Hello,

We build joint units for a large robot maker who reopens our prices every year. For the next arm we need an RV-type cycloidal reducer with its own output bearings, so that the joint needs no other support. We expect to take 50,000 a year. The price must start at 240 euros or less and then fall by 3% a year.

The reducer gives 167 N m at 15 rpm from our 0.35 kW motor, at a ratio of 91:1. It sees 412 N m at starts and stops, and 833 N m in an emergency stop. The arm adds 882 N m of tilting moment (1,764 momentarily) and 3,920 N of thrust. We need backlash under one minute of arc, 6,000 hours of life at rated load, and no more than 5.5 kg.

Our housing is fixed. It has a seat 145 mm across, a 122 H7 bore with 28 mm of depth, sixteen M6 bolts on a 133 mm circle, and two 5 mm pins on that circle, midway between bolts and 112.5 degrees apart. The motor pinion comes up the centre: 16 teeth, module 1, 20 degrees, shift +0.276, tip 18, root 13.9, teeth thinned by 0.02. Its teeth lie 30 to 40 mm above the seat.

The arm link fits over a 103 h6 spigot and needs at least 4 mm of it. Six M10 screws hold the link: two at 32 mm from the axis on one line through it, and four at 37 mm, 35 degrees to either side of that line. A 4.5 mm pin sits on the line, 23 mm out. The output face may stand up to 46 mm above the seat.

The arms work in factory halls at 0 to 40 °C. Our link and motor plate close the two ends of the joint, but no grease may creep out around the reducer.

Regards,
Purchasing, joint units

---

**Getting 167 N m from a small motor**

1. **The heavily loaded contacts roll.** 167 N m at 15 rpm is 262 W. From 0.35 kW that needs 75% efficiency. The ring pins lie loose so that they can turn, the discs run on roller sets, and the cranks run in taper roller bearings.

2. **40 ring pins and 36-tooth gears.** With the case fixed, 1 + 40 × 36/16 = 91.
   - With 30 pins the gears would need 48 teeth. At module 1 their centres would lie 32 mm out and their teeth would reach about 57 mm, but the output spigot ends at 51.5 mm.
   - With 60 pins on the same 104 mm circle, 4 mm pins would have only 1.4 mm between them.

3. **The cranks stand 27.5 mm from the axis.** There the 28 mm bearing cups fit between the 22 mm centre bore and the 90 mm bearing seat, with walls of 2.5 and 3.5 mm. At the circlip grooves the inner wall thins to 1.8 mm. The standard gear centre distance would be 26 mm, so the gear teeth are shifted out by 1.5 modules. Tip clearance is then 0.25 mm on both sides.

4. **Two cranks, not three.** A third crank would share the load and even out the stiffness. It would also add a ground shaft, a gear, two taper bearings and two roller sets. The price aim decides for two.

5. **Two discs, half a turn apart.** At rated torque each disc carries 83.5 N m and pushes across its 0.9 mm throw with 83.5/40/0.0009 = 2.3 kN. The two pushes oppose each other. A single disc would put 4.6 kN, turning with the cranks, on the output bearings. As the pin count is even, the upper mesh turned half round is the lower mesh, so one disc design serves both places. Each disc is 11 mm wide, to hold rollers 10 mm long. With 8 mm rollers the four roller sets would last 6,600 hours, but only 4,700 together with the taper bearings, 1,300 too few. Life grows with roller length to the power of 2.6, so the longer sets reach 6,600 × 1.25^2.6 = 11,800 hours. The taper bearings by themselves last about 12,600. All eight together give (11,800^-1.125 + 12,600^-1.125)^(-1/1.125), or about 6,600 hours.

**Holding the cranks at both ends**

6. **A carrier in two halves, joined through the discs.** Cranks held from one side only would overhang both discs. Two posts, 20 to 42 mm from the axis, pass through windows in the discs with the 0.9 mm orbit and 0.4 mm more all round. Four M8 screws and two 6 mm dowels join the halves. If the dowels alone carried half of the 833 N m, each would see 417/0.069 = 6.0 kN, or 214 N/mm² in shear. At 1,764 N m of tilt the lower main bearing's 14.5 kN can add 7.3 kN to one of them, which makes 470. Steel of 60 HRC shears above 1,000.

7. **Taper bearings 12 × 28 × 12, pressed in and preloaded.** They leave the cranks no play. In an emergency stop the torque alone loads each with 833/0.0275/4 = 7.6 kN. The discs' opposed pushes raise this to about 9.9 kN, against a static rating of 14.7 kN. The weakest section in torsion is the 8 mm neck below the spline: 10.4 N m gives 104 N/mm². The gear's tooth force, 0.62 kN at 11.4 mm, adds 140 in bending. Together that is about 230, or 340 with a factor of 1.5 for the fillet, against a core yield of some 600.

**Tilt on a short bearing base**

8. **Two thin angular contact bearings, 90 × 115 × 13, back to back.** Their middles are only 35.4 mm apart. At a 40 degree contact angle the load lines meet the axis 35.4 + 102.5 × tan 40° = 121 mm apart, so 882 N m as a pure moment puts 7.3 kN on each. If it comes from a side load 113 mm from their middle, that load is 7.8 kN, and the upper bearing takes 7.8 × (113 + 60.7)/121.4 = 11.2 kN. Face to face, the lines would meet it only 51 mm apart. The thin section also leaves room for the cranks inside.

9. **The bearings do two more jobs.** The outer rings close the ends of the pin grooves. The inner rings guide the discs sideways.

**Backlash under one minute**

10. **Pins directly in a one-piece steel case.** An aluminium case with a steel pin ring would be lighter, but it adds a part and a fit. The 5.5 kg limit allows steel throughout.

11. **Reamed grooves and graded pins.** Form grinding would place the grooves more closely, but it is a slow operation on 40 grooves. Reaming to 0.02 mm in position suits the price. Pins sorted in steps of 0.001 mm then take up the scatter.

12. **The backlash sum.** Pin play of 0.002 mm each way at a lever of 39 × 0.9 = 35.1 mm gives 0.39 minutes. The gears' 0.05 mm at a radius of 19 mm, divided by 40, gives 0.23. The splines add less than 0.1. The sum is about 0.7.

**Keeping the grease in**

13. **One lip seal and one O-ring.** A 103 × 117 × 7 seal closes the gap between case and carrier. An O-ring in the lower spigot, squeezed by 25%, seals the 122 mm bore. Nitrile suits 0 to 40 °C. The reducer has no cables or hoses, and the pinion takes the centre, so the arm's cables pass outside.

**Making**

- Case, carrier and hold flange: 42CrMo4, forged and toughened, turned, milled and ground. The two carrier halves are reamed, line-bored and ground screwed together, and stay a pair.
- Case grooves: reamed as full holes, after which the land is bored to their middles. A reamer in an open half hole would be pushed aside.
- Discs: 100Cr6, forged, milled with stock, hardened and ground. The lobes come last, located from the crank bores.
- Cranks and gears: 16MnCr5 from bar, hobbed and carburised. Eccentrics and gear teeth are timed to the spline within 0.015 degrees, so that one pinion enters both gears.
- Pins: 100Cr6 wire, cropped, squared in a header, hardened and ground centreless.
- Washers and spacers: stamped. The three spacers are ground to each unit's measured stack.
- Bought: bearings, roller sets, seals, circlips, screws and dowels.

**Assembly and service**

1. Gauge and match the parts, and grind the spacers.
2. Put the upper main bearing and the seal into the case. Press the carrier through the seal, whose lips ride up a 25 degree cone. Turn the unit over.
3. Fit the dowels, upper bore circlips and upper cups.
4. Build cranks, roller sets, discs, washers and cones as one module. Lower it in with a jig that keeps the cranks in phase.
5. Push in the 40 greased pins.
6. Lower the hold flange on, complete with its circlips, spacers, cups and bearing. Tighten the four screws, which sets the preloads.
7. Fit the O-ring and turn the unit over. Fit both gears together between their circlips.

For service, the dowels have puller threads, and the lower inner ring stands 1.7 mm proud of the flange behind it to give a puller its grip.

**Check against the brief**

- Ratio 91:1: met.
- 167 N m at 15 rpm from 0.35 kW: to be tested; it needs 75% efficiency.
- 412 and 833 N m: neck, dowels and taper bearings have margin by the sums above; lobes, pins, roller sets and gear teeth are to be tested.
- Tilt and thrust: to be tested. As a side load 113 mm out, the 1,764 N m puts 22 kN on the upper main bearing, which its supplier must confirm.
- Backlash under one minute: about 0.7 with middle-grade pins; to be measured on every unit.
- 6,000 hours: missed by the main bearings under full tilt. The roller sets and taper bearings reach about 6,600 hours together. The main bearings' dynamic rating, reckoned from their balls, is about 19 kN. If the rated tilt always comes as a side load, the upper one lasts (19/11.2)³ = 4.9 million turns, or 5,400 hours at 15 rpm, and the thrust takes more. Larger main bearings, and the room for them in the 122 mm bore, have to be worked out with their supplier before release. The model doesn't have them yet. Pitting and wear of lobes, pins and gear teeth are still to be worked out and run.
- 5.5 kg: met. The part volumes give about 5.3 kg.
- Housing and link: met. The unit is 145 mm across, reaches 27 mm into the bore and stands 42 mm above the seat. The link gets 5 mm of spigot, 4.6 mm of it behind the chamfer, and the gears lie 32.5 to 38.5 mm above the seat. The sixteen M6 and two pin holes lie on 133 mm, the M10 and 4.5 mm holes at your radii and angles.
- Grease: paths closed around the case; seal to be tested at 0 and 40 °C. Beside the gear pockets the output face has only 0.8 mm of flat rim, so how your link seals there must be settled with you.
- 240 euros, then 3% less a year: not costed; quotes and cycle times for 50,000 a year are needed before release. Two cranks, one disc design, reamed grooves and a standard main bearing size serve it.

Weak spots I accept:

- Two cranks make the torsional stiffness vary more than twofold with crank angle.
- The taper bearing is a special size, which narrows the choice of suppliers.
- The gear pockets leave 1.5 mm of wall behind the seal track.
- The discs have 2.25 mm between centre bore and crank bores.
- With reamed grooves every case must be measured, and the pins may pinch lightly at the tightest grooves. What that costs in friction and wear stays open until measured.

design.py (build123d, millimetres) builds the pieces and their assembly, and ends with product, the parts list, where each made piece names the folder of its shop programs. Its other words: bodies: what moves as one, the first standing still; joins: how the copies of a body hold; joints: a tree, each at 0 in the pose drawn; flexible: thin and springy; loops: pins that close a linkage; couples: gears, screws, belts and cables; order: each copy with the way it comes from, and how far; show: about six seconds of the product at work; teeth: the notes of a comb; stands: false if it is held, hung or bolted down; mounted: what a wall, door or bench holds; part_of: the larger machine; carries: the load of its use; yearly: how many are made in a year; spec: the ratings, loads, sizes and flows of such a product; tolerances: datums, sizes and fits that matter, by piece.

FILE: design.py
"""Two-crank RV cycloidal joint reducer, 145 mm frame: 167 N m rated, 40 : 1 from cranks to output, 91 : 1 from a 16-tooth motor pinion."""
import math

from build123d import *


# Ratings, in N m and N
RATED_TORQUE, START_TORQUE, TILT_MOMENT, THRUST = 167, 412, 882, 3920
SHOCK_TORQUE, SHOCK_MOMENT = 833, 1764  # momentary, at an emergency stop
TILT_ARM = 113  # from the middle of the bearings to the rated side load
CRANK_TORQUE = 5.6  # what a motor of 0.35 kW gives both cranks together at 600 rpm

# Cycloid stage
PINS = 40
LOBES = PINS - 1
PIN_CIRCLE = 104
PIN_D, PIN_L, PIN_EDGE = 4, 22.2, 0.3
PIN_PLAY = 0.002  # of the middle grade; the pins are sorted in steps of 0.001, and matched to case and discs
THROW = 0.9  # of each eccentric
CRANK_R = 27.5  # from the main axis to each crank
# Backlash at the output, in minutes of arc: 0.39 from the pins' play, 0.23 from the spur gears, 0.08 from the splines; 0.7 in all
PATH_RELIEF, OFFSET_RELIEF = 0.1, 0.072  # together 0.03 of room at the tips, and only the pins' play on the working flanks
LOBE_W, LOBE_EDGE = 10, 0.5  # the working flank, and a chamfer at each side that leads the pins in
FLANK_FOOT, FOOT_L = 0.11, 0.6  # below this part of a pitch each flank runs on straight, so that it eases off the loaded pins before it ends
ROOT_RELIEF = 0.4  # each root is undercut, where the grinding wheel runs out and no pin bears
DISC_W = LOBE_W + 2 * LOBE_EDGE  # the crank bores are wider than their rollers
DISC_GAP, DISC_BORE = 0.1, 24
DISC_HOLE_D, DISC_HOLE_R, DISC_HOLE_ANGLE = 5.5, 41, 58  # grease passages, which also clamp the blank
WINDOW_ROOM = THROW + 0.4  # round each post

# Bought bearings, seal and fasteners
MAIN_BORE, MAIN_OD, MAIN_W = 90, 115, 13  # size 71818, class P4
INNER_SEAT = MAIN_BORE + 0.01  # k5: the inner rings are pressed on
OUTER_SEAT = MAIN_OD + 0.01  # each outer ring is matched to slide in with 0.010 to 0.014; the preload of 6.5 kN swells it by 0.015, so it works without play
MAIN_BALL, MAIN_BALLS = 7.144, 36
TAPER_BORE, TAPER_OD, TAPER_W, TAPER_CONE_W, TAPER_CUP_W = 12, 28, 12, 11, 10  # a special size for such reducers
CUP_SEAT = TAPER_OD - 0.017  # N6: the cups are pressed in, so that the cranks have no play in the carrier
TAPER_ROLLER, TAPER_ROLLER_L, TAPER_ROLLERS, TAPER_LEAN, TAPER_HALF = 4, 8, 14, 12, 2  # C0 14.7 kN, 1.5 times the load of an emergency stop
ROLLER_D, ROLLER_L, ROLLERS, ROLLER_CIRCLE, CAGE_RIM = 3, 10, 23, 23.5, 0.5  # the rollers are crowned, and graded to run without play
SEAL_OD, SEAL_W = 117, 7
O_RING_BORE, O_RING_CORD = 118, 2  # seals the motor side in the host's 122 H7 bore
BORE_CLIP_T, BORE_CLIP_GROOVE, BORE_CLIP_SLOT = 1.2, 29.4, 1.3  # DIN 472 28 x 1.2
BORE_CLIP_BACK, BORE_CLIP_LUG, BORE_CLIP_GAP, BORE_CLIP_EYE = 2.9, 4.8, 5.6, 2
GEAR_CLIP_T, GEAR_CLIP_GROOVE, GEAR_CLIP_SLOT, GEAR_CLIP_COLLAR = 1, 10.5, 1.1, 0.8  # DIN 471 11 x 1
GEAR_CLIP_BACK, GEAR_CLIP_LUG, GEAR_CLIP_LUG_W, GEAR_CLIP_GAP, GEAR_CLIP_EYE = 1.8, 3, 3, 0.8, 1.2
SCREW_D, SCREW_L, SCREW_PITCH, SCREW_HEAD_D, SCREW_HEAD_H, SCREW_KEY = 8, 20, 1.25, 13, 8, 6
DOWEL_D, DOWEL_L, DOWEL_LEAD, DOWEL_OVER = 6, 24, 1.2, 0.008  # ISO 8735, the middle of m6
PULLER_D, PULLER_THREAD, PULLER_DRILL, PULLER_DRILLED, DOWEL_FLAT = 4, 6, 3.3, 10, 0.1  # M4 to draw it out, and a flat to let the air by

# Washers and preload spacers; each spacer is ground to suit its own unit and is drawn at its mean thickness
WASHER_ID, WASHER_OD, WASHER_T = 12.4, 24.5, 1  # it centres on the radius at the crank's shoulder
MAIN_SPACER_ID, MAIN_SPACER_OD, MAIN_SPACER_T = 91, 97, 1.4
CRANK_SPACER_ID, CRANK_SPACER_OD, CRANK_SPACER_T = 20, 27.8, 1.4

# Levels above the hold flange's outer face
HEIGHT = 69
CASE_TOP, FLANGE_TOP, FLANGE_BOTTOM = 64, 45, 27
MIDDLE = 29  # where the two discs meet
LAND_W = 22.4  # of the pin land between the main bearings
LAND_BOTTOM, LAND_TOP = MIDDLE - LAND_W / 2, MIDDLE + LAND_W / 2
RECESS = 1  # the carrier halves stand back from the inner rings, which guide the discs
POST_END, POST_ROOT = LAND_BOTTOM - RECESS, LAND_TOP + RECESS
CASE_BOTTOM = LAND_BOTTOM - MAIN_W  # flush with the lower bearing
CARRIER_SHOULDER = LAND_TOP + MAIN_W
HOLD_SHOULDER = LAND_BOTTOM - MAIN_W - MAIN_SPACER_T
GEAR_TOP, CRANK_TOP = 65.5, 68.5

# Edges
SMALL_EDGE, EDGE, LEAD_IN, DRILL_POINT = 0.3, 0.4, 0.5, 140
CORNER = 0.5  # at the foot of a turned shoulder

# Case
FLANGE_D, SPIGOT_D, SPIGOT_FILLET = 145, 122, 0.5  # the fillet ends at the M6 heads
BOLTS, BOLT_CIRCLE, BOLT_HOLE, BOLT_EDGE = 16, 133, 6.6, 0.2  # for M6, ISO 273 medium
FLANGE_PIN_ANGLES = (270, 22.5)  # midway between two bolts
FLANGE_PIN_D, FLANGE_PIN_SINK = 5, 8
LAND_D = PIN_CIRCLE  # the grooves are half round
SEAL_SEAT, SEAL_CORNER = CASE_TOP - SEAL_W, 0.3  # a flat shoulder stops the seal
O_GROOVE_D, O_GROOVE_W, O_GROOVE_TOP = 119, 2.7, 25  # 25 % squeeze; the pin land backs it

# Carrier and hold flange
CARRIER_D = 103
SHOULDER_D = 99  # bears on the inner ring only
TRACK_LEAD, TRACK_BLEND = 25, 2  # a cone of this angle, and a radius, lead the carrier through the seal's lips
TRACK_START = CARRIER_SHOULDER + (CARRIER_D - SHOULDER_D) / 2 / math.tan(math.radians(TRACK_LEAD))
HOLD_D = MAIN_SPACER_OD  # leaves a puller a grip behind the lower inner ring
CENTRE_BORE, CENTRE_EDGE = 22, 1
PILOT_D, PILOT_DEPTH, WELL_D = 38, 3, 35
POCKET_D, POCKET_DEPTH = 45, 10.5
OUTPUT_D, OUTPUT_PITCH, OUTPUT_SINK = 10, 1.5, 11.4  # M10
OUTPUT_MIDDLE_R, OUTPUT_SIDE_R, OUTPUT_SIDE_ANGLE = 32, 37, 35
OUTPUT_THREAD, OUTPUT_DRILLED = 17, 21
OUTPUT_PIN_D, OUTPUT_PIN_R = 4.5, 23
OUTPUT_PIN_DEPTH = 14
POST_INNER, POST_OUTER, POST_ANGLE, POST_CORNER, POST_FILLET = 20, 42, 40, 5, 1
SCREW_R, SCREW_ANGLE, SCREW_THREAD, SCREW_DRILL, SCREW_DRILLED = 32, 22, 14, 6.8, 17
SCREW_HOLE, SCREW_SINK_D, SCREW_SEAT = 9, 14, 8.5
DOWEL_PLACES = [(36, 0), (-33, 0)]  # unequal, so that the hold flange fits one way only
DOWEL_DEPTH, DOWEL_REAMED, DOWEL_DRILL = 12, 11.5, 5.8  # the pins stop on a flat floor in the posts
DOWEL_HOLE, DOWEL_GUIDE = DOWEL_D - 0.01, DOWEL_D + 0.01  # tight in the carrier, a push fit in the hold flange

# Crankshaft, measured from the middle between its eccentrics
ECCENTRIC_D = ROLLER_CIRCLE - ROLLER_D
CRANK_BORE = ROLLER_CIRCLE + ROLLER_D  # in the discs
ECCENTRIC_W = DISC_W + DISC_GAP  # centres each roller set on its disc
RELIEF_W, RELIEF_D = 1, 18  # the grinding wheel runs out between the eccentrics
JOURNAL_RELIEF_D, JOURNAL_RELIEF_W, JOURNAL_RAMP = 11.4, 0.7, 0.5  # and at each shoulder
CONE_BACK = ECCENTRIC_W + WASHER_T
CUP_BACK = CONE_BACK + TAPER_W
JOURNAL_D = TAPER_BORE + 0.012  # m5: the cones are pressed on
JOURNAL_L, JOURNAL_LEAD, JOURNAL_NOSE_D = 10, 1, 11.2  # it ends under the cone's small rib
JOURNAL_END = CONE_BACK + JOURNAL_L
SPLINE_MODULE, SPLINE_TEETH, SPLINE_SHIFT, SPLINE_D = 1, 10, 0.8, 11
SPLINE_THIN = 0.4  # the hob is set over sideways: at the tips the teeth are narrower than their gaps
SPLINE_PLAY = 0.005  # gears and cranks are sorted into pairs for a push fit
SPLINE_NOSE_D, SPLINE_NOSE_L = 9.4, 0.8
NECK_D, NECK_FILLET = 8, 1  # a hob of 32 mm stops at the spline's end, and its rim clears the journal 6.7 further on
CENTRE_HOLE_D, CENTRE_HOLE_ANGLE, CENTRE_GUARD_D, CENTRE_GUARD_ANGLE = 3, 60, 3.8, 120  # a shallow countersink guards each centre
CENTRE_GUARD = (CENTRE_GUARD_D - CENTRE_HOLE_D) / 2 / math.tan(math.radians(CENTRE_GUARD_ANGLE / 2))
CENTRE_DEPTH = CENTRE_GUARD + CENTRE_HOLE_D / 2 / math.tan(math.radians(CENTRE_HOLE_ANGLE / 2))

# Spur gears
# They mate with the host's pinion: 16 teeth, module 1, 20 degrees, shift +0.276, tip 18, root 13.9, teeth thinned by 0.02.
# That gives a contact ratio of 1.2, 0.25 of clearance at both roots, and 0.05 of backlash.
GEAR_TEETH, GEAR_W, GEAR_EDGE, GEAR_BACKLASH = 36, 6, 0.2, 0.03
GEAR_MODULE, GEAR_SHIFT, GEAR_D = 1, 1.5, 40.6
TIMING_D, TIMING_R, TIMING_DEPTH = 3, 13, 3  # a blind hole in the underside clocks the gear on broach, hob arbor and assembly tray
TIMING = 0.015  # degrees either way, from spline to eccentrics and from spline to gear tooth
PRESSURE_ANGLE = 20
GEAR_ROOT = GEAR_MODULE * (GEAR_TEETH - 2.5 + 2 * GEAR_SHIFT)
GEAR_BOTTOM = GEAR_TOP - GEAR_W
SPLINE_START = GEAR_BOTTOM - GEAR_CLIP_SLOT - GEAR_CLIP_COLLAR - MIDDLE
SPLINE_END = CRANK_TOP - MIDDLE
GEAR_GROOVES = (GEAR_BOTTOM - GEAR_CLIP_SLOT - MIDDLE, GEAR_TOP - MIDDLE)
CARRIER_GROOVE = MIDDLE + CUP_BACK + BORE_CLIP_T - BORE_CLIP_SLOT
HOLD_GROOVE = MIDDLE - CUP_BACK - CRANK_SPACER_T - BORE_CLIP_T

CARRIER_TURN = 15.5
CRANK_TURN = -PINS * CARRIER_TURN % 360  # in the carrier
GEAR_TURN = 360 / SPLINE_TEETH  # on the crank

BASE = (Align.CENTER, Align.CENTER, Align.MIN)
UP, DOWN = (0, 0, 1), (0, 0, -1)


def polar(radius, degrees):
    return radius * math.cos(math.radians(degrees)), radius * math.sin(math.radians(degrees))


def four_ways(radius, degrees):
    """A place and its mirror images in both axes."""
    return [polar(radius, a) for a in (degrees, 180 - degrees, 180 + degrees, -degrees)]


CRANK_PLACES = [(0, -CRANK_R), (0, CRANK_R)]
OUTPUT_PLACES = [(OUTPUT_MIDDLE_R, 0), (-OUTPUT_MIDDLE_R, 0), *four_ways(OUTPUT_SIDE_R, OUTPUT_SIDE_ANGLE)]
SCREW_PLACES = four_ways(SCREW_R, SCREW_ANGLE)
DISC_HOLE_PLACES = four_ways(DISC_HOLE_R, DISC_HOLE_ANGLE)
BOLT_PLACES = [polar(BOLT_CIRCLE / 2, (k + 0.5) * 360 / BOLTS) for k in range(BOLTS)]
FLANGE_PIN_PLACES = [polar(BOLT_CIRCLE / 2, a) for a in FLANGE_PIN_ANGLES]
PIN_PLACES = [polar(PIN_CIRCLE / 2, k * 360 / PINS) for k in range(PINS)]


def half_section(*corners):
    """The section of a turned shape: (diameter, z), with a third number for a chamfer or, if negative, a radius."""
    with BuildSketch(Plane.XZ) as section:
        Polygon(*[(c[0] / 2, c[1]) for c in corners], align=None)
        for d, z, *size in corners:
            if size:
                corner = section.vertices().sort_by_distance((d / 2, z, 0))[0]
                chamfer(corner, size[0]) if size[0] > 0 else fillet(corner, -size[0])
    return section.sketch


def drilled(d, depth, mouth, core=None, point=True):
    """A blind hole down from z = 0 with a countersunk mouth, and the drill's point or a flat floor; core: (diameter, depth) of the drill before a tap or reamer."""
    end_d, end = core or (d, depth)
    step = [(d, -depth), (end_d, -depth)] if core else []
    cone = end_d / 2 / math.tan(math.radians(DRILL_POINT / 2)) if point else 0
    with BuildPart() as hole:
        revolve(half_section((0, 0), (mouth, 0), (d, (d - mouth) / 2), *step, (end_d, -end), (0, -end - cone)), Axis.Z)
    return hole.part


def flank(module, teeth, shift, tip_d, root_d, thinning):
    """(radius, half the tooth's angle) along an involute flank, from root to tip."""
    alpha = math.radians(PRESSURE_ANGLE)
    base = module * teeth / 2 * math.cos(alpha)
    half = (math.pi / 2 + 2 * shift * math.tan(alpha) - thinning / module) / teeth + math.tan(alpha) - alpha
    first, last = (math.sqrt(max((d / 2 / base) ** 2 - 1, 0)) for d in (root_d, tip_d))
    rolls = [first + (last - first) * math.sqrt(k / 4) for k in range(5)]
    curve = [(base * math.hypot(1, roll), math.degrees(half - roll + math.atan(roll))) for roll in rolls]
    return [(root_d / 2, curve[0][1])] * (root_d / 2 < base) + curve


def all_round(edges, count):
    """The face inside an outline that repeats count times about the axis."""
    with BuildSketch() as outline:
        make_face([edge.rotate(Axis.Z, 360 * k / count) for k in range(count) for edge in edges])
    return outline.sketch


def toothed(teeth, side):
    """The outline of a wheel whose teeth have that flank; one tooth points along +x."""
    (root, foot), (tip, land), pitch = side[0], side[-1], 360 / teeth
    with BuildLine() as tooth:
        points = [polar(r, a) for r, a in side]
        Spline(*points[-5:])
        if len(points) > 5:
            Line(*points[:2])  # radial under the base circle
        mirror(about=Plane.XZ)
        ThreePointArc(polar(tip, -land), (tip, 0), polar(tip, land))
        ThreePointArc(polar(root, foot), polar(root, pitch / 2), polar(root, pitch - foot))
    return all_round(tooth.edges(), teeth)


SPLINE_ROOT = SPLINE_MODULE * (SPLINE_TEETH - 2.5 + 2 * SPLINE_SHIFT)
GEAR_BORE = SPLINE_ROOT + 0.6  # the tips of the inner spline clear the shaft's root fillets
SPLINE_FLANK = flank(SPLINE_MODULE, SPLINE_TEETH, SPLINE_SHIFT, TAPER_BORE, SPLINE_ROOT, SPLINE_THIN + SPLINE_PLAY)
SOCKET_FLANK = flank(SPLINE_MODULE, SPLINE_TEETH, SPLINE_SHIFT, SPLINE_D + 0.2, GEAR_BORE, SPLINE_THIN)
GEAR_FLANK = flank(GEAR_MODULE, GEAR_TEETH, GEAR_SHIFT, GEAR_D + 0.1, GEAR_ROOT, GEAR_BACKLASH)


def lobe_point(turn, inset=0):
    """The disc's outline: the path of a pin's centre, offset inward by the pin's radius and by inset. A root lies on +x; turn 1 is the next root."""
    t, radius = 2 * math.pi * turn / LOBES, PIN_CIRCLE / 2 - PATH_RELIEF
    centre = Vector(radius * math.cos(t) - THROW * math.cos(PINS * t), radius * math.sin(t) - THROW * math.sin(PINS * t))
    normal = Vector(radius * math.cos(t) - PINS * THROW * math.cos(PINS * t), radius * math.sin(t) - PINS * THROW * math.sin(PINS * t))
    return centre - normal.normalized() * (PIN_D / 2 - OFFSET_RELIEF + inset)


def root_points(inset=0):
    """Start, middle and end of the undercut root on +x."""
    foot = lobe_point(FLANK_FOOT, inset)
    inward = lobe_point(FLANK_FOOT, inset + 1) - foot
    end = foot + inward.rotate(Axis.Z, 90) * FOOT_L
    return Vector(end.X, -end.Y), lobe_point(0, inset + ROOT_RELIEF), end


def lobes(inset):
    """All lobes in plan, inset from their flanks."""
    start, middle, end = root_points(inset)
    with BuildLine() as lobe:
        ThreePointArc(start, middle, end)
        cycloid = Spline(*[lobe_point(FLANK_FOOT + (1 - 2 * FLANK_FOOT) * k / 20, inset) for k in range(21)])
        Line(end, cycloid @ 0)
        Line(cycloid @ 1, start.rotate(Axis.Z, 360 / LOBES))
    return all_round(lobe.edges(), LOBES)


def posts(room=0):
    """Both carrier posts in plan, or with room round them, the discs' windows."""
    with BuildSketch() as plan:
        Circle(POST_OUTER + room)
        Circle(POST_INNER - room, mode=Mode.SUBTRACT)
        apex = room / math.cos(math.radians(POST_ANGLE))
        x, y = polar(FLANGE_D, POST_ANGLE)
        Polygon((0, apex), (x, y + apex), (-x, y + apex), align=None, mode=Mode.SUBTRACT)
        Polygon((0, -apex), (-x, -y - apex), (x, -y - apex), align=None, mode=Mode.SUBTRACT)
        fillet([v for v in plan.vertices() if abs(v.Y) > 1], POST_CORNER + room)
    return plan.sketch


def make_case():
    low, high = O_GROOVE_TOP - O_GROOVE_W, O_GROOVE_TOP
    o_groove = [(SPIGOT_D, low), (O_GROOVE_D, low), (O_GROOVE_D, high), (SPIGOT_D, high)]
    groove = drilled(PIN_D, LAND_W, PIN_D + 2 * SMALL_EDGE, point=False)
    with BuildPart() as case:
        revolve(half_section(
            (OUTER_SEAT, CASE_BOTTOM, LEAD_IN), (SPIGOT_D, CASE_BOTTOM, LEAD_IN), *o_groove, (SPIGOT_D, FLANGE_BOTTOM, -SPIGOT_FILLET),
            (FLANGE_D, FLANGE_BOTTOM, EDGE), (FLANGE_D, FLANGE_TOP, EDGE), (SPIGOT_D, FLANGE_TOP, -SPIGOT_FILLET),
            (SPIGOT_D, CASE_TOP, EDGE), (SEAL_OD, CASE_TOP, EDGE), (SEAL_OD, SEAL_SEAT, -SEAL_CORNER), (OUTER_SEAT, SEAL_SEAT, SMALL_EDGE),
            (OUTER_SEAT, LAND_TOP, -CORNER), (LAND_D, LAND_TOP), (LAND_D, LAND_BOTTOM), (OUTER_SEAT, LAND_BOTTOM, -CORNER)), Axis.Z)
        with Locations(Plane.XY.offset(LAND_BOTTOM).rotated((180, 0, 0))), Locations(*PIN_PLACES):
            add(groove, mode=Mode.SUBTRACT)  # pin grooves, with a lead-in on the motor side
        with Locations((0, 0, FLANGE_TOP)):
            with Locations(*BOLT_PLACES):
                CounterSinkHole(BOLT_HOLE / 2, BOLT_HOLE / 2 + BOLT_EDGE, FLANGE_TOP - FLANGE_BOTTOM, 90)
            with Locations(*FLANGE_PIN_PLACES):
                Hole(FLANGE_PIN_D / 2, FLANGE_TOP - FLANGE_BOTTOM)
                CounterSinkHole(BOLT_HOLE / 2, BOLT_HOLE / 2 + BOLT_EDGE, FLANGE_PIN_SINK, 90)
    return case.part


def make_carrier():
    floor = HEIGHT - POCKET_DEPTH
    output_hole = drilled(OUTPUT_D, OUTPUT_THREAD, OUTPUT_SINK, (OUTPUT_D - OUTPUT_PITCH, OUTPUT_DRILLED))
    pin_hole = drilled(OUTPUT_PIN_D, OUTPUT_PIN_DEPTH, OUTPUT_PIN_D + 2 * BOLT_EDGE)
    screw_hole = drilled(SCREW_D, SCREW_THREAD, SCREW_D + 2 * EDGE, (SCREW_DRILL, SCREW_DRILLED))
    dowel_hole = drilled(DOWEL_HOLE, DOWEL_REAMED, DOWEL_D + 2 * EDGE, (DOWEL_DRILL, DOWEL_DEPTH), point=False)
    plan = posts()
    with BuildPart() as carrier:
        revolve(half_section(
            (CENTRE_BORE, POST_ROOT), (INNER_SEAT, POST_ROOT, LEAD_IN), (INNER_SEAT, CARRIER_SHOULDER, -CORNER), (SHOULDER_D, CARRIER_SHOULDER),
            (CARRIER_D, TRACK_START, -TRACK_BLEND), (CARRIER_D, HEIGHT, EDGE), (PILOT_D, HEIGHT, SMALL_EDGE),
            (PILOT_D, HEIGHT - PILOT_DEPTH, -CORNER), (WELL_D, HEIGHT - PILOT_DEPTH), (WELL_D, floor, -CORNER), (CENTRE_BORE, floor, CENTRE_EDGE)), Axis.Z)
        extrude(Plane.XY.offset(POST_END) * plan, POST_ROOT - POST_END)
        ends = carrier.faces().group_by(Axis.Z)[0]
        roots = [e for e in carrier.edges().filter_by_position(Axis.Z, POST_ROOT, POST_ROOT) if POST_INNER - 1 < math.hypot(*tuple(e @ 0.5)[:2]) < POST_OUTER + 1]
        fillet(roots, POST_FILLET)
        chamfer(ends.edges(), LEAD_IN)
        with Locations(*CRANK_PLACES):
            with Locations((0, 0, HEIGHT)):
                CounterSinkHole(POCKET_D / 2, POCKET_D / 2 + SMALL_EDGE, POCKET_DEPTH, 90)
            with Locations(Plane.XY.offset(POST_ROOT).rotated((180, 0, 0))):
                CounterSinkHole(CUP_SEAT / 2, TAPER_OD / 2 + LEAD_IN, floor - POST_ROOT, 90)  # seats of the upper cups
            with Locations((0, 0, CARRIER_GROOVE)):
                Cylinder(BORE_CLIP_GROOVE / 2, BORE_CLIP_SLOT, align=BASE, mode=Mode.SUBTRACT)
        with Locations((0, 0, HEIGHT)):
            with Locations(*OUTPUT_PLACES):
                add(output_hole, mode=Mode.SUBTRACT)
            with Locations((OUTPUT_PIN_R, 0)):
                add(pin_hole, mode=Mode.SUBTRACT)
        with Locations((0, 0, POST_END)):
            with Locations(*SCREW_PLACES):
                add(screw_hole, rotation=(180, 0, 0), mode=Mode.SUBTRACT)
            with Locations(*DOWEL_PLACES):
                add(dowel_hole, rotation=(180, 0, 0), mode=Mode.SUBTRACT)
    return carrier.part


def make_hold_flange():
    with BuildPart() as flange:
        revolve(half_section(
            (CENTRE_BORE, 0, LEAD_IN), (HOLD_D, 0, LEAD_IN), (HOLD_D, HOLD_SHOULDER), (INNER_SEAT, HOLD_SHOULDER, -CORNER),
            (INNER_SEAT, POST_END, LEAD_IN), (CENTRE_BORE, POST_END, LEAD_IN)), Axis.Z)
        with Locations(*CRANK_PLACES):
            with Locations((0, 0, POST_END)):
                CounterSinkHole(CUP_SEAT / 2, TAPER_OD / 2 + LEAD_IN, POST_END, 90)  # seats of the lower cups
            with Locations((0, 0, HOLD_GROOVE)):
                Cylinder(BORE_CLIP_GROOVE / 2, BORE_CLIP_SLOT, align=BASE, mode=Mode.SUBTRACT)
        with Locations((0, 0, POST_END)), Locations(*DOWEL_PLACES):
            CounterSinkHole(DOWEL_GUIDE / 2, DOWEL_D / 2 + EDGE, POST_END, 90)  # leads the flange onto the dowels
        with Locations(Plane.XY.rotated((180, 0, 0))):
            with Locations(*SCREW_PLACES):
                Hole(SCREW_HOLE / 2, POST_END)
                CounterSinkHole(SCREW_SINK_D / 2, SCREW_SINK_D / 2 + EDGE, SCREW_SEAT, 90)
            with Locations(*DOWEL_PLACES):
                CounterSinkHole(DOWEL_GUIDE / 2, DOWEL_D / 2 + EDGE, POST_END, 90)
            with Locations(*CRANK_PLACES):
                CounterSinkHole(CUP_SEAT / 2, TAPER_OD / 2 + LEAD_IN, POST_END, 90)  # leads the circlips in
    return flange.part


def make_cycloid_disc():
    face, flanks, windows = lobes(LOBE_EDGE), lobes(0), posts(WINDOW_ROOM)
    levels = ((0, face), (LOBE_EDGE, flanks), (DISC_W - LOBE_EDGE, flanks), (DISC_W, face))
    with BuildPart() as disc:
        loft([Pos(0, 0, z) * plan for z, plan in levels], ruled=True)
        extrude(windows, DISC_W, UP, mode=Mode.SUBTRACT)
        Cylinder(DISC_BORE / 2, DISC_W, align=BASE, mode=Mode.SUBTRACT)
        with Locations(*DISC_HOLE_PLACES):
            Hole(DISC_HOLE_D / 2)
        with Locations(*CRANK_PLACES):
            Hole(CRANK_BORE / 2)  # the rollers' outer raceways
        chamfer([e for e in disc.edges().filter_by(GeomType.CIRCLE) if abs(e.radius - CRANK_BORE / 2) < 0.01], SMALL_EDGE)
    return disc.part


def make_crankshaft():
    centre = [(0, CENTRE_DEPTH), (CENTRE_HOLE_D, CENTRE_GUARD), (CENTRE_GUARD_D, 0)]
    floor_end = ECCENTRIC_W + JOURNAL_RELIEF_W
    relief = [(JOURNAL_RELIEF_D, ECCENTRIC_W, -CORNER), (JOURNAL_RELIEF_D, floor_end), (JOURNAL_D, floor_end + JOURNAL_RAMP)]
    grooves = [corner for z in GEAR_GROOVES for corner in
               [(SPLINE_D, z), (GEAR_CLIP_GROOVE, z), (GEAR_CLIP_GROOVE, z + GEAR_CLIP_SLOT), (SPLINE_D, z + GEAR_CLIP_SLOT)]]
    spline = toothed(SPLINE_TEETH, SPLINE_FLANK)
    with BuildPart() as crank:
        revolve(half_section(
            *[(d, depth - JOURNAL_END) for d, depth in centre], (JOURNAL_NOSE_D, -JOURNAL_END), (JOURNAL_D, JOURNAL_LEAD - JOURNAL_END),
            *[(d, -z, *size) for d, z, *size in reversed(relief)], (RELIEF_D, -ECCENTRIC_W), (RELIEF_D, ECCENTRIC_W), *relief,
            (JOURNAL_D, JOURNAL_END - JOURNAL_LEAD), (JOURNAL_NOSE_D, JOURNAL_END),
            (NECK_D, JOURNAL_END, -NECK_FILLET), (NECK_D, SPLINE_START, -CORNER), (SPLINE_D, SPLINE_START), *grooves,
            (SPLINE_D, SPLINE_END - SPLINE_NOSE_L), (SPLINE_NOSE_D, SPLINE_END), *[(d, SPLINE_END - depth) for d, depth in reversed(centre)]), Axis.Z)
        with BuildSketch(Plane.XY.offset(SPLINE_START)):
            Circle(TAPER_BORE)
            add(spline, mode=Mode.SUBTRACT)
        extrude(amount=SPLINE_END - SPLINE_START, mode=Mode.SUBTRACT)
        for side in (1, -1):  # the eccentrics are opposed, and in line with a spline tooth
            with Locations((side * THROW, 0, side * (ECCENTRIC_W + RELIEF_W / 2) / 2)):
                Cylinder(ECCENTRIC_D / 2, ECCENTRIC_W - RELIEF_W / 2)
        rims = [e for e in crank.edges().filter_by(GeomType.CIRCLE) if abs(e.radius - ECCENTRIC_D / 2) < 0.01 and abs(e.center().Z) > RELIEF_W]
        chamfer(rims, SMALL_EDGE)
    return crank.part


def make_spur_gear():
    teeth, socket = toothed(GEAR_TEETH, GEAR_FLANK), toothed(SPLINE_TEETH, SOCKET_FLANK)
    timing_hole = drilled(TIMING_D, TIMING_DEPTH, TIMING_D + 2 * SMALL_EDGE)
    with BuildPart() as gear:
        revolve(half_section((GEAR_BORE, 0, SMALL_EDGE), (GEAR_D, 0, GEAR_EDGE), (GEAR_D, GEAR_W, GEAR_EDGE), (GEAR_BORE, GEAR_W, SMALL_EDGE)), Axis.Z)
        extrude(teeth, GEAR_W, UP, mode=Mode.INTERSECT)
        extrude(socket, GEAR_W, UP, mode=Mode.SUBTRACT)  # a spline groove is in line with a tooth, and with the timing hole
        with Locations((TIMING_R, 0)):
            add(timing_hole, rotation=(180, 0, 0), mode=Mode.SUBTRACT)
    return gear.part


def make_ring_pin():
    with BuildPart() as pin:
        Cylinder((PIN_D - PIN_PLAY) / 2, PIN_L, align=BASE)
        fillet(pin.edges().filter_by(GeomType.CIRCLE), PIN_EDGE)
    return pin.part


def flat_ring(bore, outside, thickness):
    with BuildPart() as ring:
        with BuildSketch():
            Circle(outside / 2)
            Circle(bore / 2, mode=Mode.SUBTRACT)
        extrude(amount=thickness)
    return ring.part


def make_thrust_washer():
    return flat_ring(WASHER_ID, WASHER_OD, WASHER_T)


def make_main_spacer():
    return flat_ring(MAIN_SPACER_ID, MAIN_SPACER_OD, MAIN_SPACER_T)


def make_crank_spacer():
    return flat_ring(CRANK_SPACER_ID, CRANK_SPACER_OD, CRANK_SPACER_T)


# Main bearing: the outer ring's high shoulder lies at z = 0, the inner ring's at the other side.
MAIN_PITCH = (MAIN_BORE + MAIN_OD) / 2


def main_ring(seat, low, high):
    with BuildPart() as ring:
        revolve(half_section((seat, 0, -1), (seat, MAIN_W, -1), (high, MAIN_W), (high, MAIN_W / 2), (low, MAIN_W / 2), (low, 0)), Axis.Z)
        with Locations((0, 0, MAIN_W / 2)):
            Torus(MAIN_PITCH / 2, MAIN_BALL / 2 + 0.01, mode=Mode.SUBTRACT)
    return ring.part


def make_main_outer_ring():
    return main_ring(MAIN_OD, MAIN_PITCH + 0.3 * MAIN_BALL, MAIN_PITCH + 0.95 * MAIN_BALL)


def make_main_inner_ring():
    return main_ring(MAIN_BORE, MAIN_PITCH - 0.95 * MAIN_BALL, MAIN_PITCH - 0.3 * MAIN_BALL)


def make_main_balls():
    with BuildPart() as balls:
        with Locations((0, 0, MAIN_W / 2)):
            Cylinder(MAIN_PITCH / 2 + 0.6, MAIN_BALL + 2)  # the cage
            Cylinder(MAIN_PITCH / 2 - 0.6, MAIN_W, mode=Mode.SUBTRACT)
            with PolarLocations(MAIN_PITCH / 2, MAIN_BALLS):
                Sphere(MAIN_BALL / 2)
    return balls.part


# Taper roller bearing: the cone's back lies at z = 0, the cup's back at the other side.
TAPER_PITCH, TAPER_MIDDLE = (TAPER_BORE + TAPER_OD) / 2, TAPER_W / 2


def taper_d(z, side):
    """Diameter at z of the cup's raceway (side 1), the rollers' axes (0) or the cone's raceway (-1)."""
    across = side * TAPER_ROLLER / math.cos(math.radians(TAPER_LEAN + side * TAPER_HALF))
    return TAPER_PITCH + across - 2 * (z - TAPER_MIDDLE) * math.tan(math.radians(TAPER_LEAN + side * TAPER_HALF))


def make_taper_cup():
    front = TAPER_W - TAPER_CUP_W
    with BuildPart() as cup:
        revolve(half_section((taper_d(front, 1) + 0.02, front), (TAPER_OD, front), (TAPER_OD, TAPER_W, -0.3), (taper_d(TAPER_W, 1) + 0.02, TAPER_W)), Axis.Z)
    return cup.part


def make_taper_cone():
    back, front = 1.6, TAPER_CONE_W - 1
    grow = TAPER_ROLLER_L / 2 * math.tan(math.radians(TAPER_HALF))
    with BuildPart() as cone:
        revolve(half_section(
            (TAPER_BORE, 0, -0.3), (taper_d(back, -1) + 2.4, 0), (taper_d(back, -1) + 2.4, back), (taper_d(back, -1) + 0.1, back),
            (taper_d(front, -1) + 0.1, front), (taper_d(front, -1) + 1, front), (taper_d(front, -1) + 1, TAPER_CONE_W), (TAPER_BORE, TAPER_CONE_W)), Axis.Z)
        revolve(half_section(*[(taper_d(z, 0) + out, z) for z, out in ((1.3, 1), (1.3, 1.8), (TAPER_CONE_W, 1.8), (TAPER_CONE_W, 1))]), Axis.Z)  # the cage
        with Locations((0, 0, TAPER_MIDDLE)), PolarLocations(TAPER_PITCH / 2, TAPER_ROLLERS):
            Cone(TAPER_ROLLER / 2 + grow, TAPER_ROLLER / 2 - grow, TAPER_ROLLER_L, rotation=(0, -TAPER_LEAN, 0))
    return cone.part


def make_roller_set():
    with BuildPart() as rollers:
        Cylinder(ROLLER_CIRCLE / 2 + 1.2, ROLLER_L + 2 * CAGE_RIM)  # the cage: two rims, and bars outside the pitch circle
        Cylinder(ROLLER_CIRCLE / 2 + 0.7, ROLLER_L, mode=Mode.SUBTRACT)
        Hole(ROLLER_CIRCLE / 2 - 1)
        with PolarLocations(ROLLER_CIRCLE / 2, ROLLERS):
            Cylinder(ROLLER_D / 2, ROLLER_L)
    return rollers.part


def make_lip_seal():
    """The air side lies at z = 0, the dust lip under it, and the sprung lip toward the grease."""
    shaft, w = CARRIER_D, SEAL_W
    with BuildPart() as seal:
        revolve(half_section(
            (SEAL_OD, 0, 0.5), (SEAL_OD, 1 - w), (SEAL_OD - 0.5, -w), (SEAL_OD - 3, -w), (SEAL_OD - 3, -1.8), (shaft + 4.4, -1.8), (shaft + 3.6, -3.2),
            (shaft + 3.6, -6.2), (shaft + 2, -6.2), (shaft, -5.2), (shaft, -4.9), (shaft + 2, -2.6), (shaft + 2, -1.8),
            (shaft, -1.2), (shaft, -0.7), (shaft + 3, -0.9), (shaft + 3.2, 0)), Axis.Z)
        with Locations((0, 0, -4.8)):
            Torus(shaft / 2 + 2.3, 0.7)  # the garter spring
    return seal.part


def make_o_ring():
    with BuildPart() as ring:
        Torus((O_GROOVE_D + O_RING_CORD) / 2, O_RING_CORD / 2)  # stretched onto the groove's floor
    return ring.part


def make_gear_circlip():
    """Sprung into its groove, with the gap toward +x."""
    inner, across = GEAR_CLIP_GROOVE / 2, (GEAR_CLIP_GAP + GEAR_CLIP_LUG_W) / 2
    with BuildPart() as clip:
        with BuildSketch() as flat:
            with Locations((-0.2 * GEAR_CLIP_BACK, 0)):
                Circle(inner + 0.8 * GEAR_CLIP_BACK)  # the ring thins toward its lugs
            Rectangle(inner + GEAR_CLIP_LUG + 1, GEAR_CLIP_GAP + 2 * GEAR_CLIP_LUG_W, align=(Align.MIN, Align.CENTER))
            Circle(inner + GEAR_CLIP_LUG, mode=Mode.INTERSECT)
            Circle(inner, mode=Mode.SUBTRACT)
            Rectangle(GEAR_CLIP_GROOVE, GEAR_CLIP_GAP, align=(Align.MIN, Align.CENTER), mode=Mode.SUBTRACT)
            fillet([v for v in flat.vertices() if v.X > 0 and abs(v.Y) > GEAR_CLIP_LUG_W], 0.8)
            with Locations(*[(inner + GEAR_CLIP_LUG / 2 - 0.2, side * across) for side in (-1, 1)]):
                Circle(GEAR_CLIP_EYE / 2, mode=Mode.SUBTRACT)
        extrude(amount=GEAR_CLIP_T)
    return clip.part


def make_bore_circlip():
    outer, across = BORE_CLIP_GROOVE / 2, BORE_CLIP_GAP / 2 + BORE_CLIP_EYE
    with BuildPart() as clip:
        with BuildSketch():
            Circle(outer + BORE_CLIP_BACK)
            with Locations((0.2 * BORE_CLIP_BACK, 0)):
                Circle(outer - 0.8 * BORE_CLIP_BACK, mode=Mode.SUBTRACT)
            with Locations((outer, 0)):
                RectangleRounded(2 * BORE_CLIP_LUG + 1, 2 * (across + BORE_CLIP_EYE), BORE_CLIP_EYE)
                Rectangle(outer, BORE_CLIP_GAP, mode=Mode.SUBTRACT)
            Circle(outer, mode=Mode.INTERSECT)
            with Locations(*[(outer - BORE_CLIP_LUG + 1.5, side * across) for side in (-1, 1)]):
                Circle(BORE_CLIP_EYE / 2, mode=Mode.SUBTRACT)
        extrude(amount=BORE_CLIP_T)
    return clip.part


def make_post_screw():
    with BuildPart() as screw:
        revolve(half_section((0, -SCREW_L), (SCREW_D, -SCREW_L, 0.6), (SCREW_D, 0), (SCREW_HEAD_D, 0), (SCREW_HEAD_D, SCREW_HEAD_H, 0.7), (0, SCREW_HEAD_H)), Axis.Z)
        with BuildSketch(Plane.XY.offset(SCREW_HEAD_H)):
            RegularPolygon(SCREW_KEY / 2, 6, major_radius=False)
        extrude(amount=-0.55 * SCREW_HEAD_H, mode=Mode.SUBTRACT)
    return screw.part


def make_dowel_pin():
    nose = DOWEL_D - 2 * DOWEL_LEAD * math.tan(math.radians(15))
    puller_hole = drilled(PULLER_D, PULLER_THREAD, PULLER_D + SMALL_EDGE, (PULLER_DRILL, PULLER_DRILLED))
    with BuildPart() as pin:
        revolve(half_section((0, 0), (DOWEL_D + DOWEL_OVER, 0, -0.5), (DOWEL_D + DOWEL_OVER, DOWEL_L - DOWEL_LEAD), (nose, DOWEL_L), (0, DOWEL_L)), Axis.Z)
        add(puller_hole, rotation=(180, 0, 0), mode=Mode.SUBTRACT)
        split(bisect_by=Plane.YZ.offset(DOWEL_D / 2 - DOWEL_FLAT), keep=Keep.BOTTOM)
    return pin.part

# Where the moving groups stand
OVER = Rot(180, 0, 0)
ON_CARRIER = Rot(0, 0, CARRIER_TURN)
AT_CRANKS = [ON_CARRIER * Pos(*place) for place in CRANK_PLACES]
ON_CRANKS = [at * Pos(0, 0, MIDDLE) * Rot(0, 0, CRANK_TURN) for at in AT_CRANKS]
ON_DISCS = [ON_CARRIER * Rot(0, 0, turn) * Pos(*polar(THROW, CRANK_TURN), z) for turn, z in ((0, MIDDLE + DISC_GAP / 2), (180, MIDDLE - DISC_GAP / 2 - DISC_W))]
MAIN_SEATS = [Pos(0, 0, LAND_TOP), Pos(0, 0, LAND_BOTTOM) * OVER]
BOTH_ENDS = [Location(), Rot(0, 180, 0)]  # of a crank: upper, lower

if __name__ == "__main__":
    ring_pin, disc, crankshaft, spur_gear = make_ring_pin(), make_cycloid_disc(), make_crankshaft(), make_spur_gear()
    outer_ring, inner_ring, balls = make_main_outer_ring(), make_main_inner_ring(), make_main_balls()
    cup, cone, roller_set, washer, crank_spacer = make_taper_cup(), make_taper_cone(), make_roller_set(), make_thrust_washer(), make_crank_spacer()
    gear_circlip, bore_circlip, screw, dowel = make_gear_circlip(), make_bore_circlip(), make_post_screw(), make_dowel_pin()
    assembly = Compound(children=[
        Location() * make_case(),  # Case-1
        ON_CARRIER * make_carrier(),  # Carrier-1
        ON_CARRIER * make_hold_flange(),  # Hold flange-1
        *[on * disc for on in ON_DISCS],  # Cycloid disc
        *[on * crankshaft for on in ON_CRANKS],  # Crankshaft
        *[on * Pos(0, 0, GEAR_BOTTOM - MIDDLE) * Rot(0, 0, GEAR_TURN) * spur_gear for on in ON_CRANKS],  # Spur gear
        *[Pos(x, y, MIDDLE - PIN_L / 2) * ring_pin for x, y in PIN_PLACES],  # Ring pin
        *[on * end * Pos(0, 0, ECCENTRIC_W) * washer for end in BOTH_ENDS for on in ON_CRANKS],  # Thrust washer
        ON_CARRIER * Pos(0, 0, HOLD_SHOULDER) * make_main_spacer(),  # Main spacer-1
        *[at * Pos(0, 0, HOLD_GROOVE + BORE_CLIP_T) * crank_spacer for at in AT_CRANKS],  # Crank spacer
        *[seat * outer_ring for seat in MAIN_SEATS],  # Main bearing outer ring
        *[seat * inner_ring for seat in MAIN_SEATS],  # Main bearing inner ring
        *[seat * balls for seat in MAIN_SEATS],  # Main bearing balls
        *[on * end * Pos(0, 0, CONE_BACK) * cup for end in BOTH_ENDS for on in ON_CRANKS],  # Taper bearing cup
        *[on * end * Pos(0, 0, CONE_BACK) * cone for end in BOTH_ENDS for on in ON_CRANKS],  # Taper bearing cone
        *[on * end * Pos(THROW, 0, ECCENTRIC_W / 2) * roller_set for end in BOTH_ENDS for on in ON_CRANKS],  # Roller set
        Pos(0, 0, CASE_TOP) * make_lip_seal(),  # Lip seal-1
        Pos(0, 0, O_GROOVE_TOP - O_GROOVE_W / 2) * make_o_ring(),  # O-ring-1
        *[at * Pos(0, 0, z) * gear_circlip for z in (GEAR_TOP, GEAR_BOTTOM - GEAR_CLIP_T) for at in AT_CRANKS],  # Gear circlip
        *[at * Pos(0, 0, z) * bore_circlip for z in (MIDDLE + CUP_BACK, HOLD_GROOVE) for at in AT_CRANKS],  # Bore circlip
        *[ON_CARRIER * Pos(x, y, SCREW_SEAT) * OVER * screw for x, y in SCREW_PLACES],  # Post screw
        *[ON_CARRIER * Pos(x, y, POST_END + DOWEL_DEPTH - DOWEL_L) * dowel for x, y in DOWEL_PLACES],  # Dowel pin
    ])


def copies(name, *numbers):
    return [f"{name}-{n}" for n in numbers]


def main_bearing(n):
    return [f"Main bearing {part}-{n}" for part in ("outer ring", "inner ring", "balls")]


def crank_group(n):
    return [f"Crankshaft-{n}", f"Spur gear-{n}", *[c for name in ("Thrust washer", "Taper bearing cone", "Roller set", "Gear circlip") for c in copies(name, n, n + 2)]]


MAIN_BEARING = "thin section angular contact ball bearing 71818 P4, 90 x 115 x 13, 40 degrees"
TAPER_BEARING = "taper roller bearing 12 x 28 x 12"

product = {
    "name": "RV cycloidal joint reducer, 145 mm frame",
    "yearly": 50000,
    "part_of": "industrial robot arm",
    "stands": False,
    "mounted": ["Case-1"],
    "pieces": {
        "Case": {"folder": "case", "material": "alloy steel 42CrMo4", "finish": "steel"},
        "Carrier": {"folder": "carrier", "material": "alloy steel 42CrMo4", "finish": "ground steel"},
        "Hold flange": {"folder": "hold_flange", "material": "alloy steel 42CrMo4", "finish": "steel"},
        "Cycloid disc": {"folder": "cycloid_disc", "material": "bearing steel 100Cr6", "finish": "ground steel"},
        "Crankshaft": {"folder": "crankshaft", "material": "case-hardening steel 16MnCr5", "finish": "ground steel"},
        "Spur gear": {"folder": "spur_gear", "material": "case-hardening steel 16MnCr5", "finish": "steel"},
        "Ring pin": {"folder": "ring_pin", "material": "bearing steel 100Cr6", "finish": "ground steel"},
        "Thrust washer": {"folder": "thrust_washer", "material": "spring steel", "finish": "steel"},
        "Main spacer": {"folder": "main_spacer", "material": "steel C45", "finish": "ground steel"},
        "Crank spacer": {"folder": "crank_spacer", "material": "steel C45", "finish": "ground steel"},
        "Main bearing outer ring": {"bought": MAIN_BEARING, "material": "bearing steel 100Cr6", "finish": "ground steel", "grams": 124},
        "Main bearing inner ring": {"bought": MAIN_BEARING, "material": "bearing steel 100Cr6", "finish": "ground steel", "grams": 104},
        "Main bearing balls": {"bought": MAIN_BEARING, "material": "steel balls in a polyamide cage", "finish": "ground steel", "grams": 57},
        "Taper bearing cup": {"bought": TAPER_BEARING, "material": "bearing steel 100Cr6", "finish": "ground steel", "grams": 14},
        "Taper bearing cone": {"bought": TAPER_BEARING, "material": "bearing steel 100Cr6 ring and rollers, pressed steel cage", "finish": "ground steel", "grams": 21},
        "Roller set": {"bought": "needle roller bearing, cage and 23 rollers, K 20.5 x 26.5 x 11", "material": "bearing steel 100Cr6 rollers in a steel cage", "finish": "bright steel", "grams": 15},
        # The seal is drawn as fitted; free, its lips are tighter and its rim is larger
        "Lip seal": {"bought": "rotary shaft seal 103 x 117 x 7, type AS, nbr", "material": "rubber NBR", "finish": "black rubber", "grams": 27},
        "O-ring": {"bought": f"ORING {O_RING_BORE}x{O_RING_CORD}", "material": "rubber NBR", "finish": "black rubber"},
        "Gear circlip": {"bought": "shaft circlip DIN 471 11 x 1, groove 10.5 x 1.1", "material": "spring steel", "finish": "blackened spring steel", "grams": 0.45, "flexible": True},
        "Bore circlip": {"bought": "bore circlip DIN 472 28 x 1.2, groove 29.4 x 1.3", "material": "spring steel", "finish": "blackened spring steel", "grams": 1.8, "flexible": True},
        "Post screw": {"bought": f"ISO4762 M{SCREW_D}x{SCREW_L}", "finish": "blackened steel"},  # class 12.9, 37 N m, with thread lock
        "Dowel pin": {"bought": "hardened dowel pin 6 m6 x 24 with M4 puller thread and air flat, steel, ISO 8735", "material": "hardened steel, 60 HRC", "finish": "ground steel", "grams": 4.5},
    },
    "bodies": {
        "case": ["Case-1", "Lip seal-1", "O-ring-1", *copies("Main bearing outer ring", 1, 2), *copies("Ring pin", *range(1, PINS + 1))],
        "carrier": ["Carrier-1", "Hold flange-1", "Main spacer-1",
                    *[c for name in ("Main bearing inner ring", "Main bearing balls", "Crank spacer", "Dowel pin") for c in copies(name, 1, 2)],
                    *[c for name in ("Taper bearing cup", "Bore circlip", "Post screw") for c in copies(name, 1, 2, 3, 4)]],
        "front crank": crank_group(1),
        "rear crank": crank_group(2),
        "upper disc": ["Cycloid disc-1"],
        "lower disc": ["Cycloid disc-2"],
    },
    "joins": [
        ["Lip seal-1", "Case-1", "press"],
        ["Main bearing inner ring-1", "Carrier-1", "press"],
        ["Main bearing inner ring-2", "Hold flange-1", "press"],
        *[[pin, "Carrier-1", "press"] for pin in copies("Dowel pin", 1, 2)],
        *[[cone, f"Crankshaft-{n}", "press"] for n in (1, 2) for cone in copies("Taper bearing cone", n, n + 2)],
        *[[cup, half, "press"] for half, n in (("Carrier-1", 1), ("Hold flange-1", 3)) for cup in copies("Taper bearing cup", n, n + 1)],
    ],
    "joints": [
        {"name": "output", "type": "hinge", "on": "case", "moves": "carrier", "at": [0, 0, MIDDLE], "axis": UP},
        {"name": "front crank", "type": "hinge", "on": "carrier", "moves": "front crank", "at": list(ON_CRANKS[0].position), "axis": UP},
        {"name": "rear crank", "type": "hinge", "on": "carrier", "moves": "rear crank", "at": list(ON_CRANKS[1].position), "axis": UP},
        {"name": "upper disc", "type": "hinge", "on": "front crank", "moves": "upper disc", "at": list((ON_CRANKS[0] * Pos(THROW, 0, DISC_W / 2)).position), "axis": UP},
        {"name": "lower disc", "type": "hinge", "on": "front crank", "moves": "lower disc", "at": list((ON_CRANKS[0] * Pos(-THROW, 0, -DISC_W / 2)).position), "axis": UP},
    ],
    "loops": [
        {"between": ["upper disc", "rear crank"], "at": list((ON_CRANKS[1] * Pos(THROW, 0, DISC_W / 2)).position), "axis": UP},
        {"between": ["lower disc", "rear crank"], "at": list((ON_CRANKS[1] * Pos(-THROW, 0, -DISC_W / 2)).position), "axis": UP},
    ],
    "couples": [
        {"follows": "output", "drive": "front crank", "ratio": -1 / PINS, "between": ["Cycloid disc-1", "Ring pin-14"]},
        # No teeth here: the two cranks, kept in step by the host's pinion, hold the discs parallel to the carrier
        {"follows": "upper disc", "drive": "front crank", "ratio": -1, "between": ["Cycloid disc-1", "Roller set-2"]},
        {"follows": "lower disc", "drive": "front crank", "ratio": -1, "between": ["Cycloid disc-2", "Roller set-4"]},
    ],
    "order": [
        # First all parts are gauged: pins, rollers and outer rings are picked by grade, and the three spacers ground to the measured stacks,
        # with what the press fits of cones and cups add to the taper bearings' height
        {"put": ["Case-1"]},
        {"put": main_bearing(1), "from": UP, "travel": 30},
        {"put": ["Lip seal-1"], "from": UP, "travel": 15},
        {"put": ["Carrier-1"], "from": UP, "travel": 50},  # through the seal from its air side, while a tube backs the inner ring; then the unit is turned over
        {"put": copies("Dowel pin", 1, 2), "from": DOWN, "travel": 30},
        {"put": copies("Bore circlip", 1, 2), "from": DOWN, "travel": 55},
        {"put": copies("Taper bearing cup", 1, 2), "from": DOWN, "travel": 55},
        {"group": "crank module", "steps": [
            {"put": copies("Crankshaft", 1, 2)},
            {"put": copies("Roller set", 1, 2), "from": UP, "travel": 45},
            {"put": ["Cycloid disc-1"], "from": UP, "travel": 45},
            {"put": copies("Thrust washer", 1, 2), "from": UP, "travel": 35},
            {"put": copies("Taper bearing cone", 1, 2), "from": UP, "travel": 35},
            {"put": copies("Roller set", 3, 4), "from": DOWN, "travel": 25},
            {"put": ["Cycloid disc-2"], "from": DOWN, "travel": 25},
            {"put": copies("Thrust washer", 3, 4), "from": DOWN, "travel": 15},
            {"put": copies("Taper bearing cone", 3, 4), "from": DOWN, "travel": 15},
        ]},
        {"put": ["@crank module"], "from": DOWN, "travel": 70},  # a jig holds both cranks in phase, and turns the lobes to the grooves
        {"put": copies("Ring pin", *range(1, PINS + 1)), "from": DOWN, "travel": 40},  # greased; each is caught between its groove and the lobes
        {"group": "hold flange", "steps": [
            {"put": ["Hold flange-1"]},
            {"put": copies("Bore circlip", 3, 4), "from": UP, "travel": 20},
            {"put": copies("Crank spacer", 1, 2), "from": UP, "travel": 20},
            {"put": copies("Taper bearing cup", 3, 4), "from": UP, "travel": 20},
            {"put": ["Main spacer-1"], "from": UP, "travel": 20},
            {"put": main_bearing(2), "from": UP, "travel": 20},
        ]},
        {"put": ["@hold flange"], "from": DOWN, "travel": 25},  # guided by the dowels
        {"put": copies("Post screw", 1, 2, 3, 4), "from": DOWN, "travel": 35},
        {"put": ["O-ring-1"], "from": DOWN, "travel": 30},
        {"put": copies("Gear circlip", 3, 4), "from": UP, "travel": 15},
        {"put": copies("Spur gear", 1, 2), "from": UP, "travel": 15},  # both at once, from a tray whose pins set their timing holes the same way
        {"put": copies("Gear circlip", 1, 2), "from": UP, "travel": 10},
    ],
    "show": [
        {"move": {"front crank": -720}, "seconds": 2, "steady": True},
        {"move": {"front crank": -7200}, "seconds": 4},
    ],
    # The host's servo motor and its 16-tooth pinion turn both spur gears; neither is sold with the reducer, which has no drives or cables.
    "carries": [{"on": ["Carrier-1"], "newtons": THRUST}],
    "spec": {
        "size": [FLANGE_D, FLANGE_D, HEIGHT],
        "grams": 5300,
        "mates": [["Case-1", f"PCD {BOLT_CIRCLE}"], ["Carrier-1", f"M{OUTPUT_D}"]],
        "work": [{"drive": "front crank", "by": "motor", "out": "output", "travel": 360 / PINS, "newtons": 1000 * RATED_TORQUE, "rated": 1000 * CRANK_TORQUE}],
        "loads": [*[{"joint": "output", "newton_metres": torque} for torque in (START_TORQUE, SHOCK_TORQUE)],
                  *[{"on": "Carrier-1", "newtons": 1000 * moment / TILT_ARM, "way": [1, 0, 0], "at": [0, 0, MIDDLE + TILT_ARM]} for moment in (TILT_MOMENT, SHOCK_MOMENT)]],
    },
    "tolerances": {
        # Within these bands the parts are gauged and matched: cranks in pairs by their throw, discs to their carrier's bore spacing, both to 0.002;
        # the bearing rings' high points are set against their seats' run-out, which centres the mesh within 0.002; last the pins' grade is picked.
        # The bearing seats are ground on a mandrel that locates in the pin grooves. One reamer finishes all 40 in one holding, and every case is measured.
        # The pins' grade takes up the grooves' scatter: it is the smallest with which the backlash stays under one minute all round, and pinches lightly at the tightest grooves
        "Case": {"general": "ISO 2768-fH", "datums": [[FLANGE_D / 2 - 1, 0, FLANGE_TOP], [OUTER_SEAT / 2, 0, LAND_TOP + MAIN_W / 2]], "features": [
            *[{"at": [OUTER_SEAT / 2, 0, z], "size": [-0.007, 0.003], "position": 0.009, "ra": 0.8} for z in (LAND_BOTTOM - MAIN_W / 2, LAND_TOP + MAIN_W / 2)],
            *[{"at": [x, y, MIDDLE], "d": PIN_D, "size": [0, 0.009], "position": 0.02, "ra": 0.4} for x, y in PIN_PLACES],
            *[{"at": [SPIGOT_D / 2, 0, z], "size": "h7", "position": 0.02} for z in (CASE_BOTTOM + MAIN_W / 2, FLANGE_TOP + MAIN_W / 2)],
            {"at": [O_GROOVE_D / 2, 0, O_GROOVE_TOP - O_GROOVE_W / 2], "size": "h9"},
            {"at": [SEAL_OD / 2, 0, CASE_TOP - SEAL_W / 2], "size": "H8"}]},
        "Carrier": {"general": "ISO 2768-fH", "datums": [[POST_OUTER - 1, 0, HEIGHT], [INNER_SEAT / 2, 0, LAND_TOP + MAIN_W / 2]], "features": [
            {"at": [INNER_SEAT / 2, 0, LAND_TOP + MAIN_W / 2], "size": "js5", "ra": 0.8},
            {"at": [CARRIER_D / 2, 0, CASE_TOP], "size": "h6", "position": 0.01, "ra": 0.4},
            *[{"at": [x, y, MIDDLE + CONE_BACK + TAPER_W / 2], "d": CUP_SEAT, "size": "JS6", "position": 0.008} for x, y in CRANK_PLACES],
            *[{"at": [x, y, POST_END + DOWEL_DEPTH / 2], "d": DOWEL_HOLE, "size": "H6", "position": 0.02} for x, y in DOWEL_PLACES]]},
        "Hold flange": {"general": "ISO 2768-fH", "datums": [[POST_OUTER - 1, 0, POST_END], [INNER_SEAT / 2, 0, LAND_BOTTOM - MAIN_W / 2]], "features": [
            {"at": [INNER_SEAT / 2, 0, LAND_BOTTOM - MAIN_W / 2], "size": "js5", "ra": 0.8},
            *[{"at": [x, y, MIDDLE - CONE_BACK - TAPER_W / 2], "d": CUP_SEAT, "size": "JS6", "position": 0.008} for x, y in CRANK_PLACES],
            *[{"at": [x, y, POST_END / 2], "d": DOWEL_GUIDE, "size": "JS6", "position": 0.02} for x, y in DOWEL_PLACES]]},
        # Dowel holes are reamed, and cup seats and main bearing seats finished, with both halves screwed together; they stay a pair
        "together": [["Carrier", "Hold flange"]],
        "Crankshaft": {"general": "ISO 2768-fH", "features": [
            *[{"at": [JOURNAL_D / 2, 0, side * (CONE_BACK + JOURNAL_L / 2)], "size": "js5", "ra": 0.4} for side in (1, -1)],
            *[{"at": [side * (THROW + ECCENTRIC_D / 2), 0, side * ECCENTRIC_W / 2], "size": "h5", "position": 0.007, "ra": 0.2, "degrees_to_spline": TIMING} for side in (1, -1)]]},
        "Spur gear": {"general": "ISO 2768-fH", "teeth": {"grade": "ISO 1328-7", "degrees_to_spline": TIMING}, "features": [
            {"at": [GEAR_D / 2, 0, GEAR_W / 2], "size": "h9"},
            {"at": [TIMING_R, 0, TIMING_DEPTH / 2], "d": TIMING_D, "size": "H12"}]},
        # The lobes are measured from the two crank bores
        "Cycloid disc": {"general": "ISO 2768-fH", "lobes": {"profile": 0.004, "pitch": 0.004, "ra": 0.4}, "features": [
            {"at": [x, y, DISC_W / 2], "d": CRANK_BORE, "size": "H5", "position": 0.008, "ra": 0.2} for x, y in CRANK_PLACES]},
        "Ring pin": {"general": "ISO 2768-fH", "features": [{"at": [(PIN_D - PIN_PLAY) / 2, 0, PIN_L / 2], "size": [-0.005, 0.004], "ra": 0.1}]},
    },
}
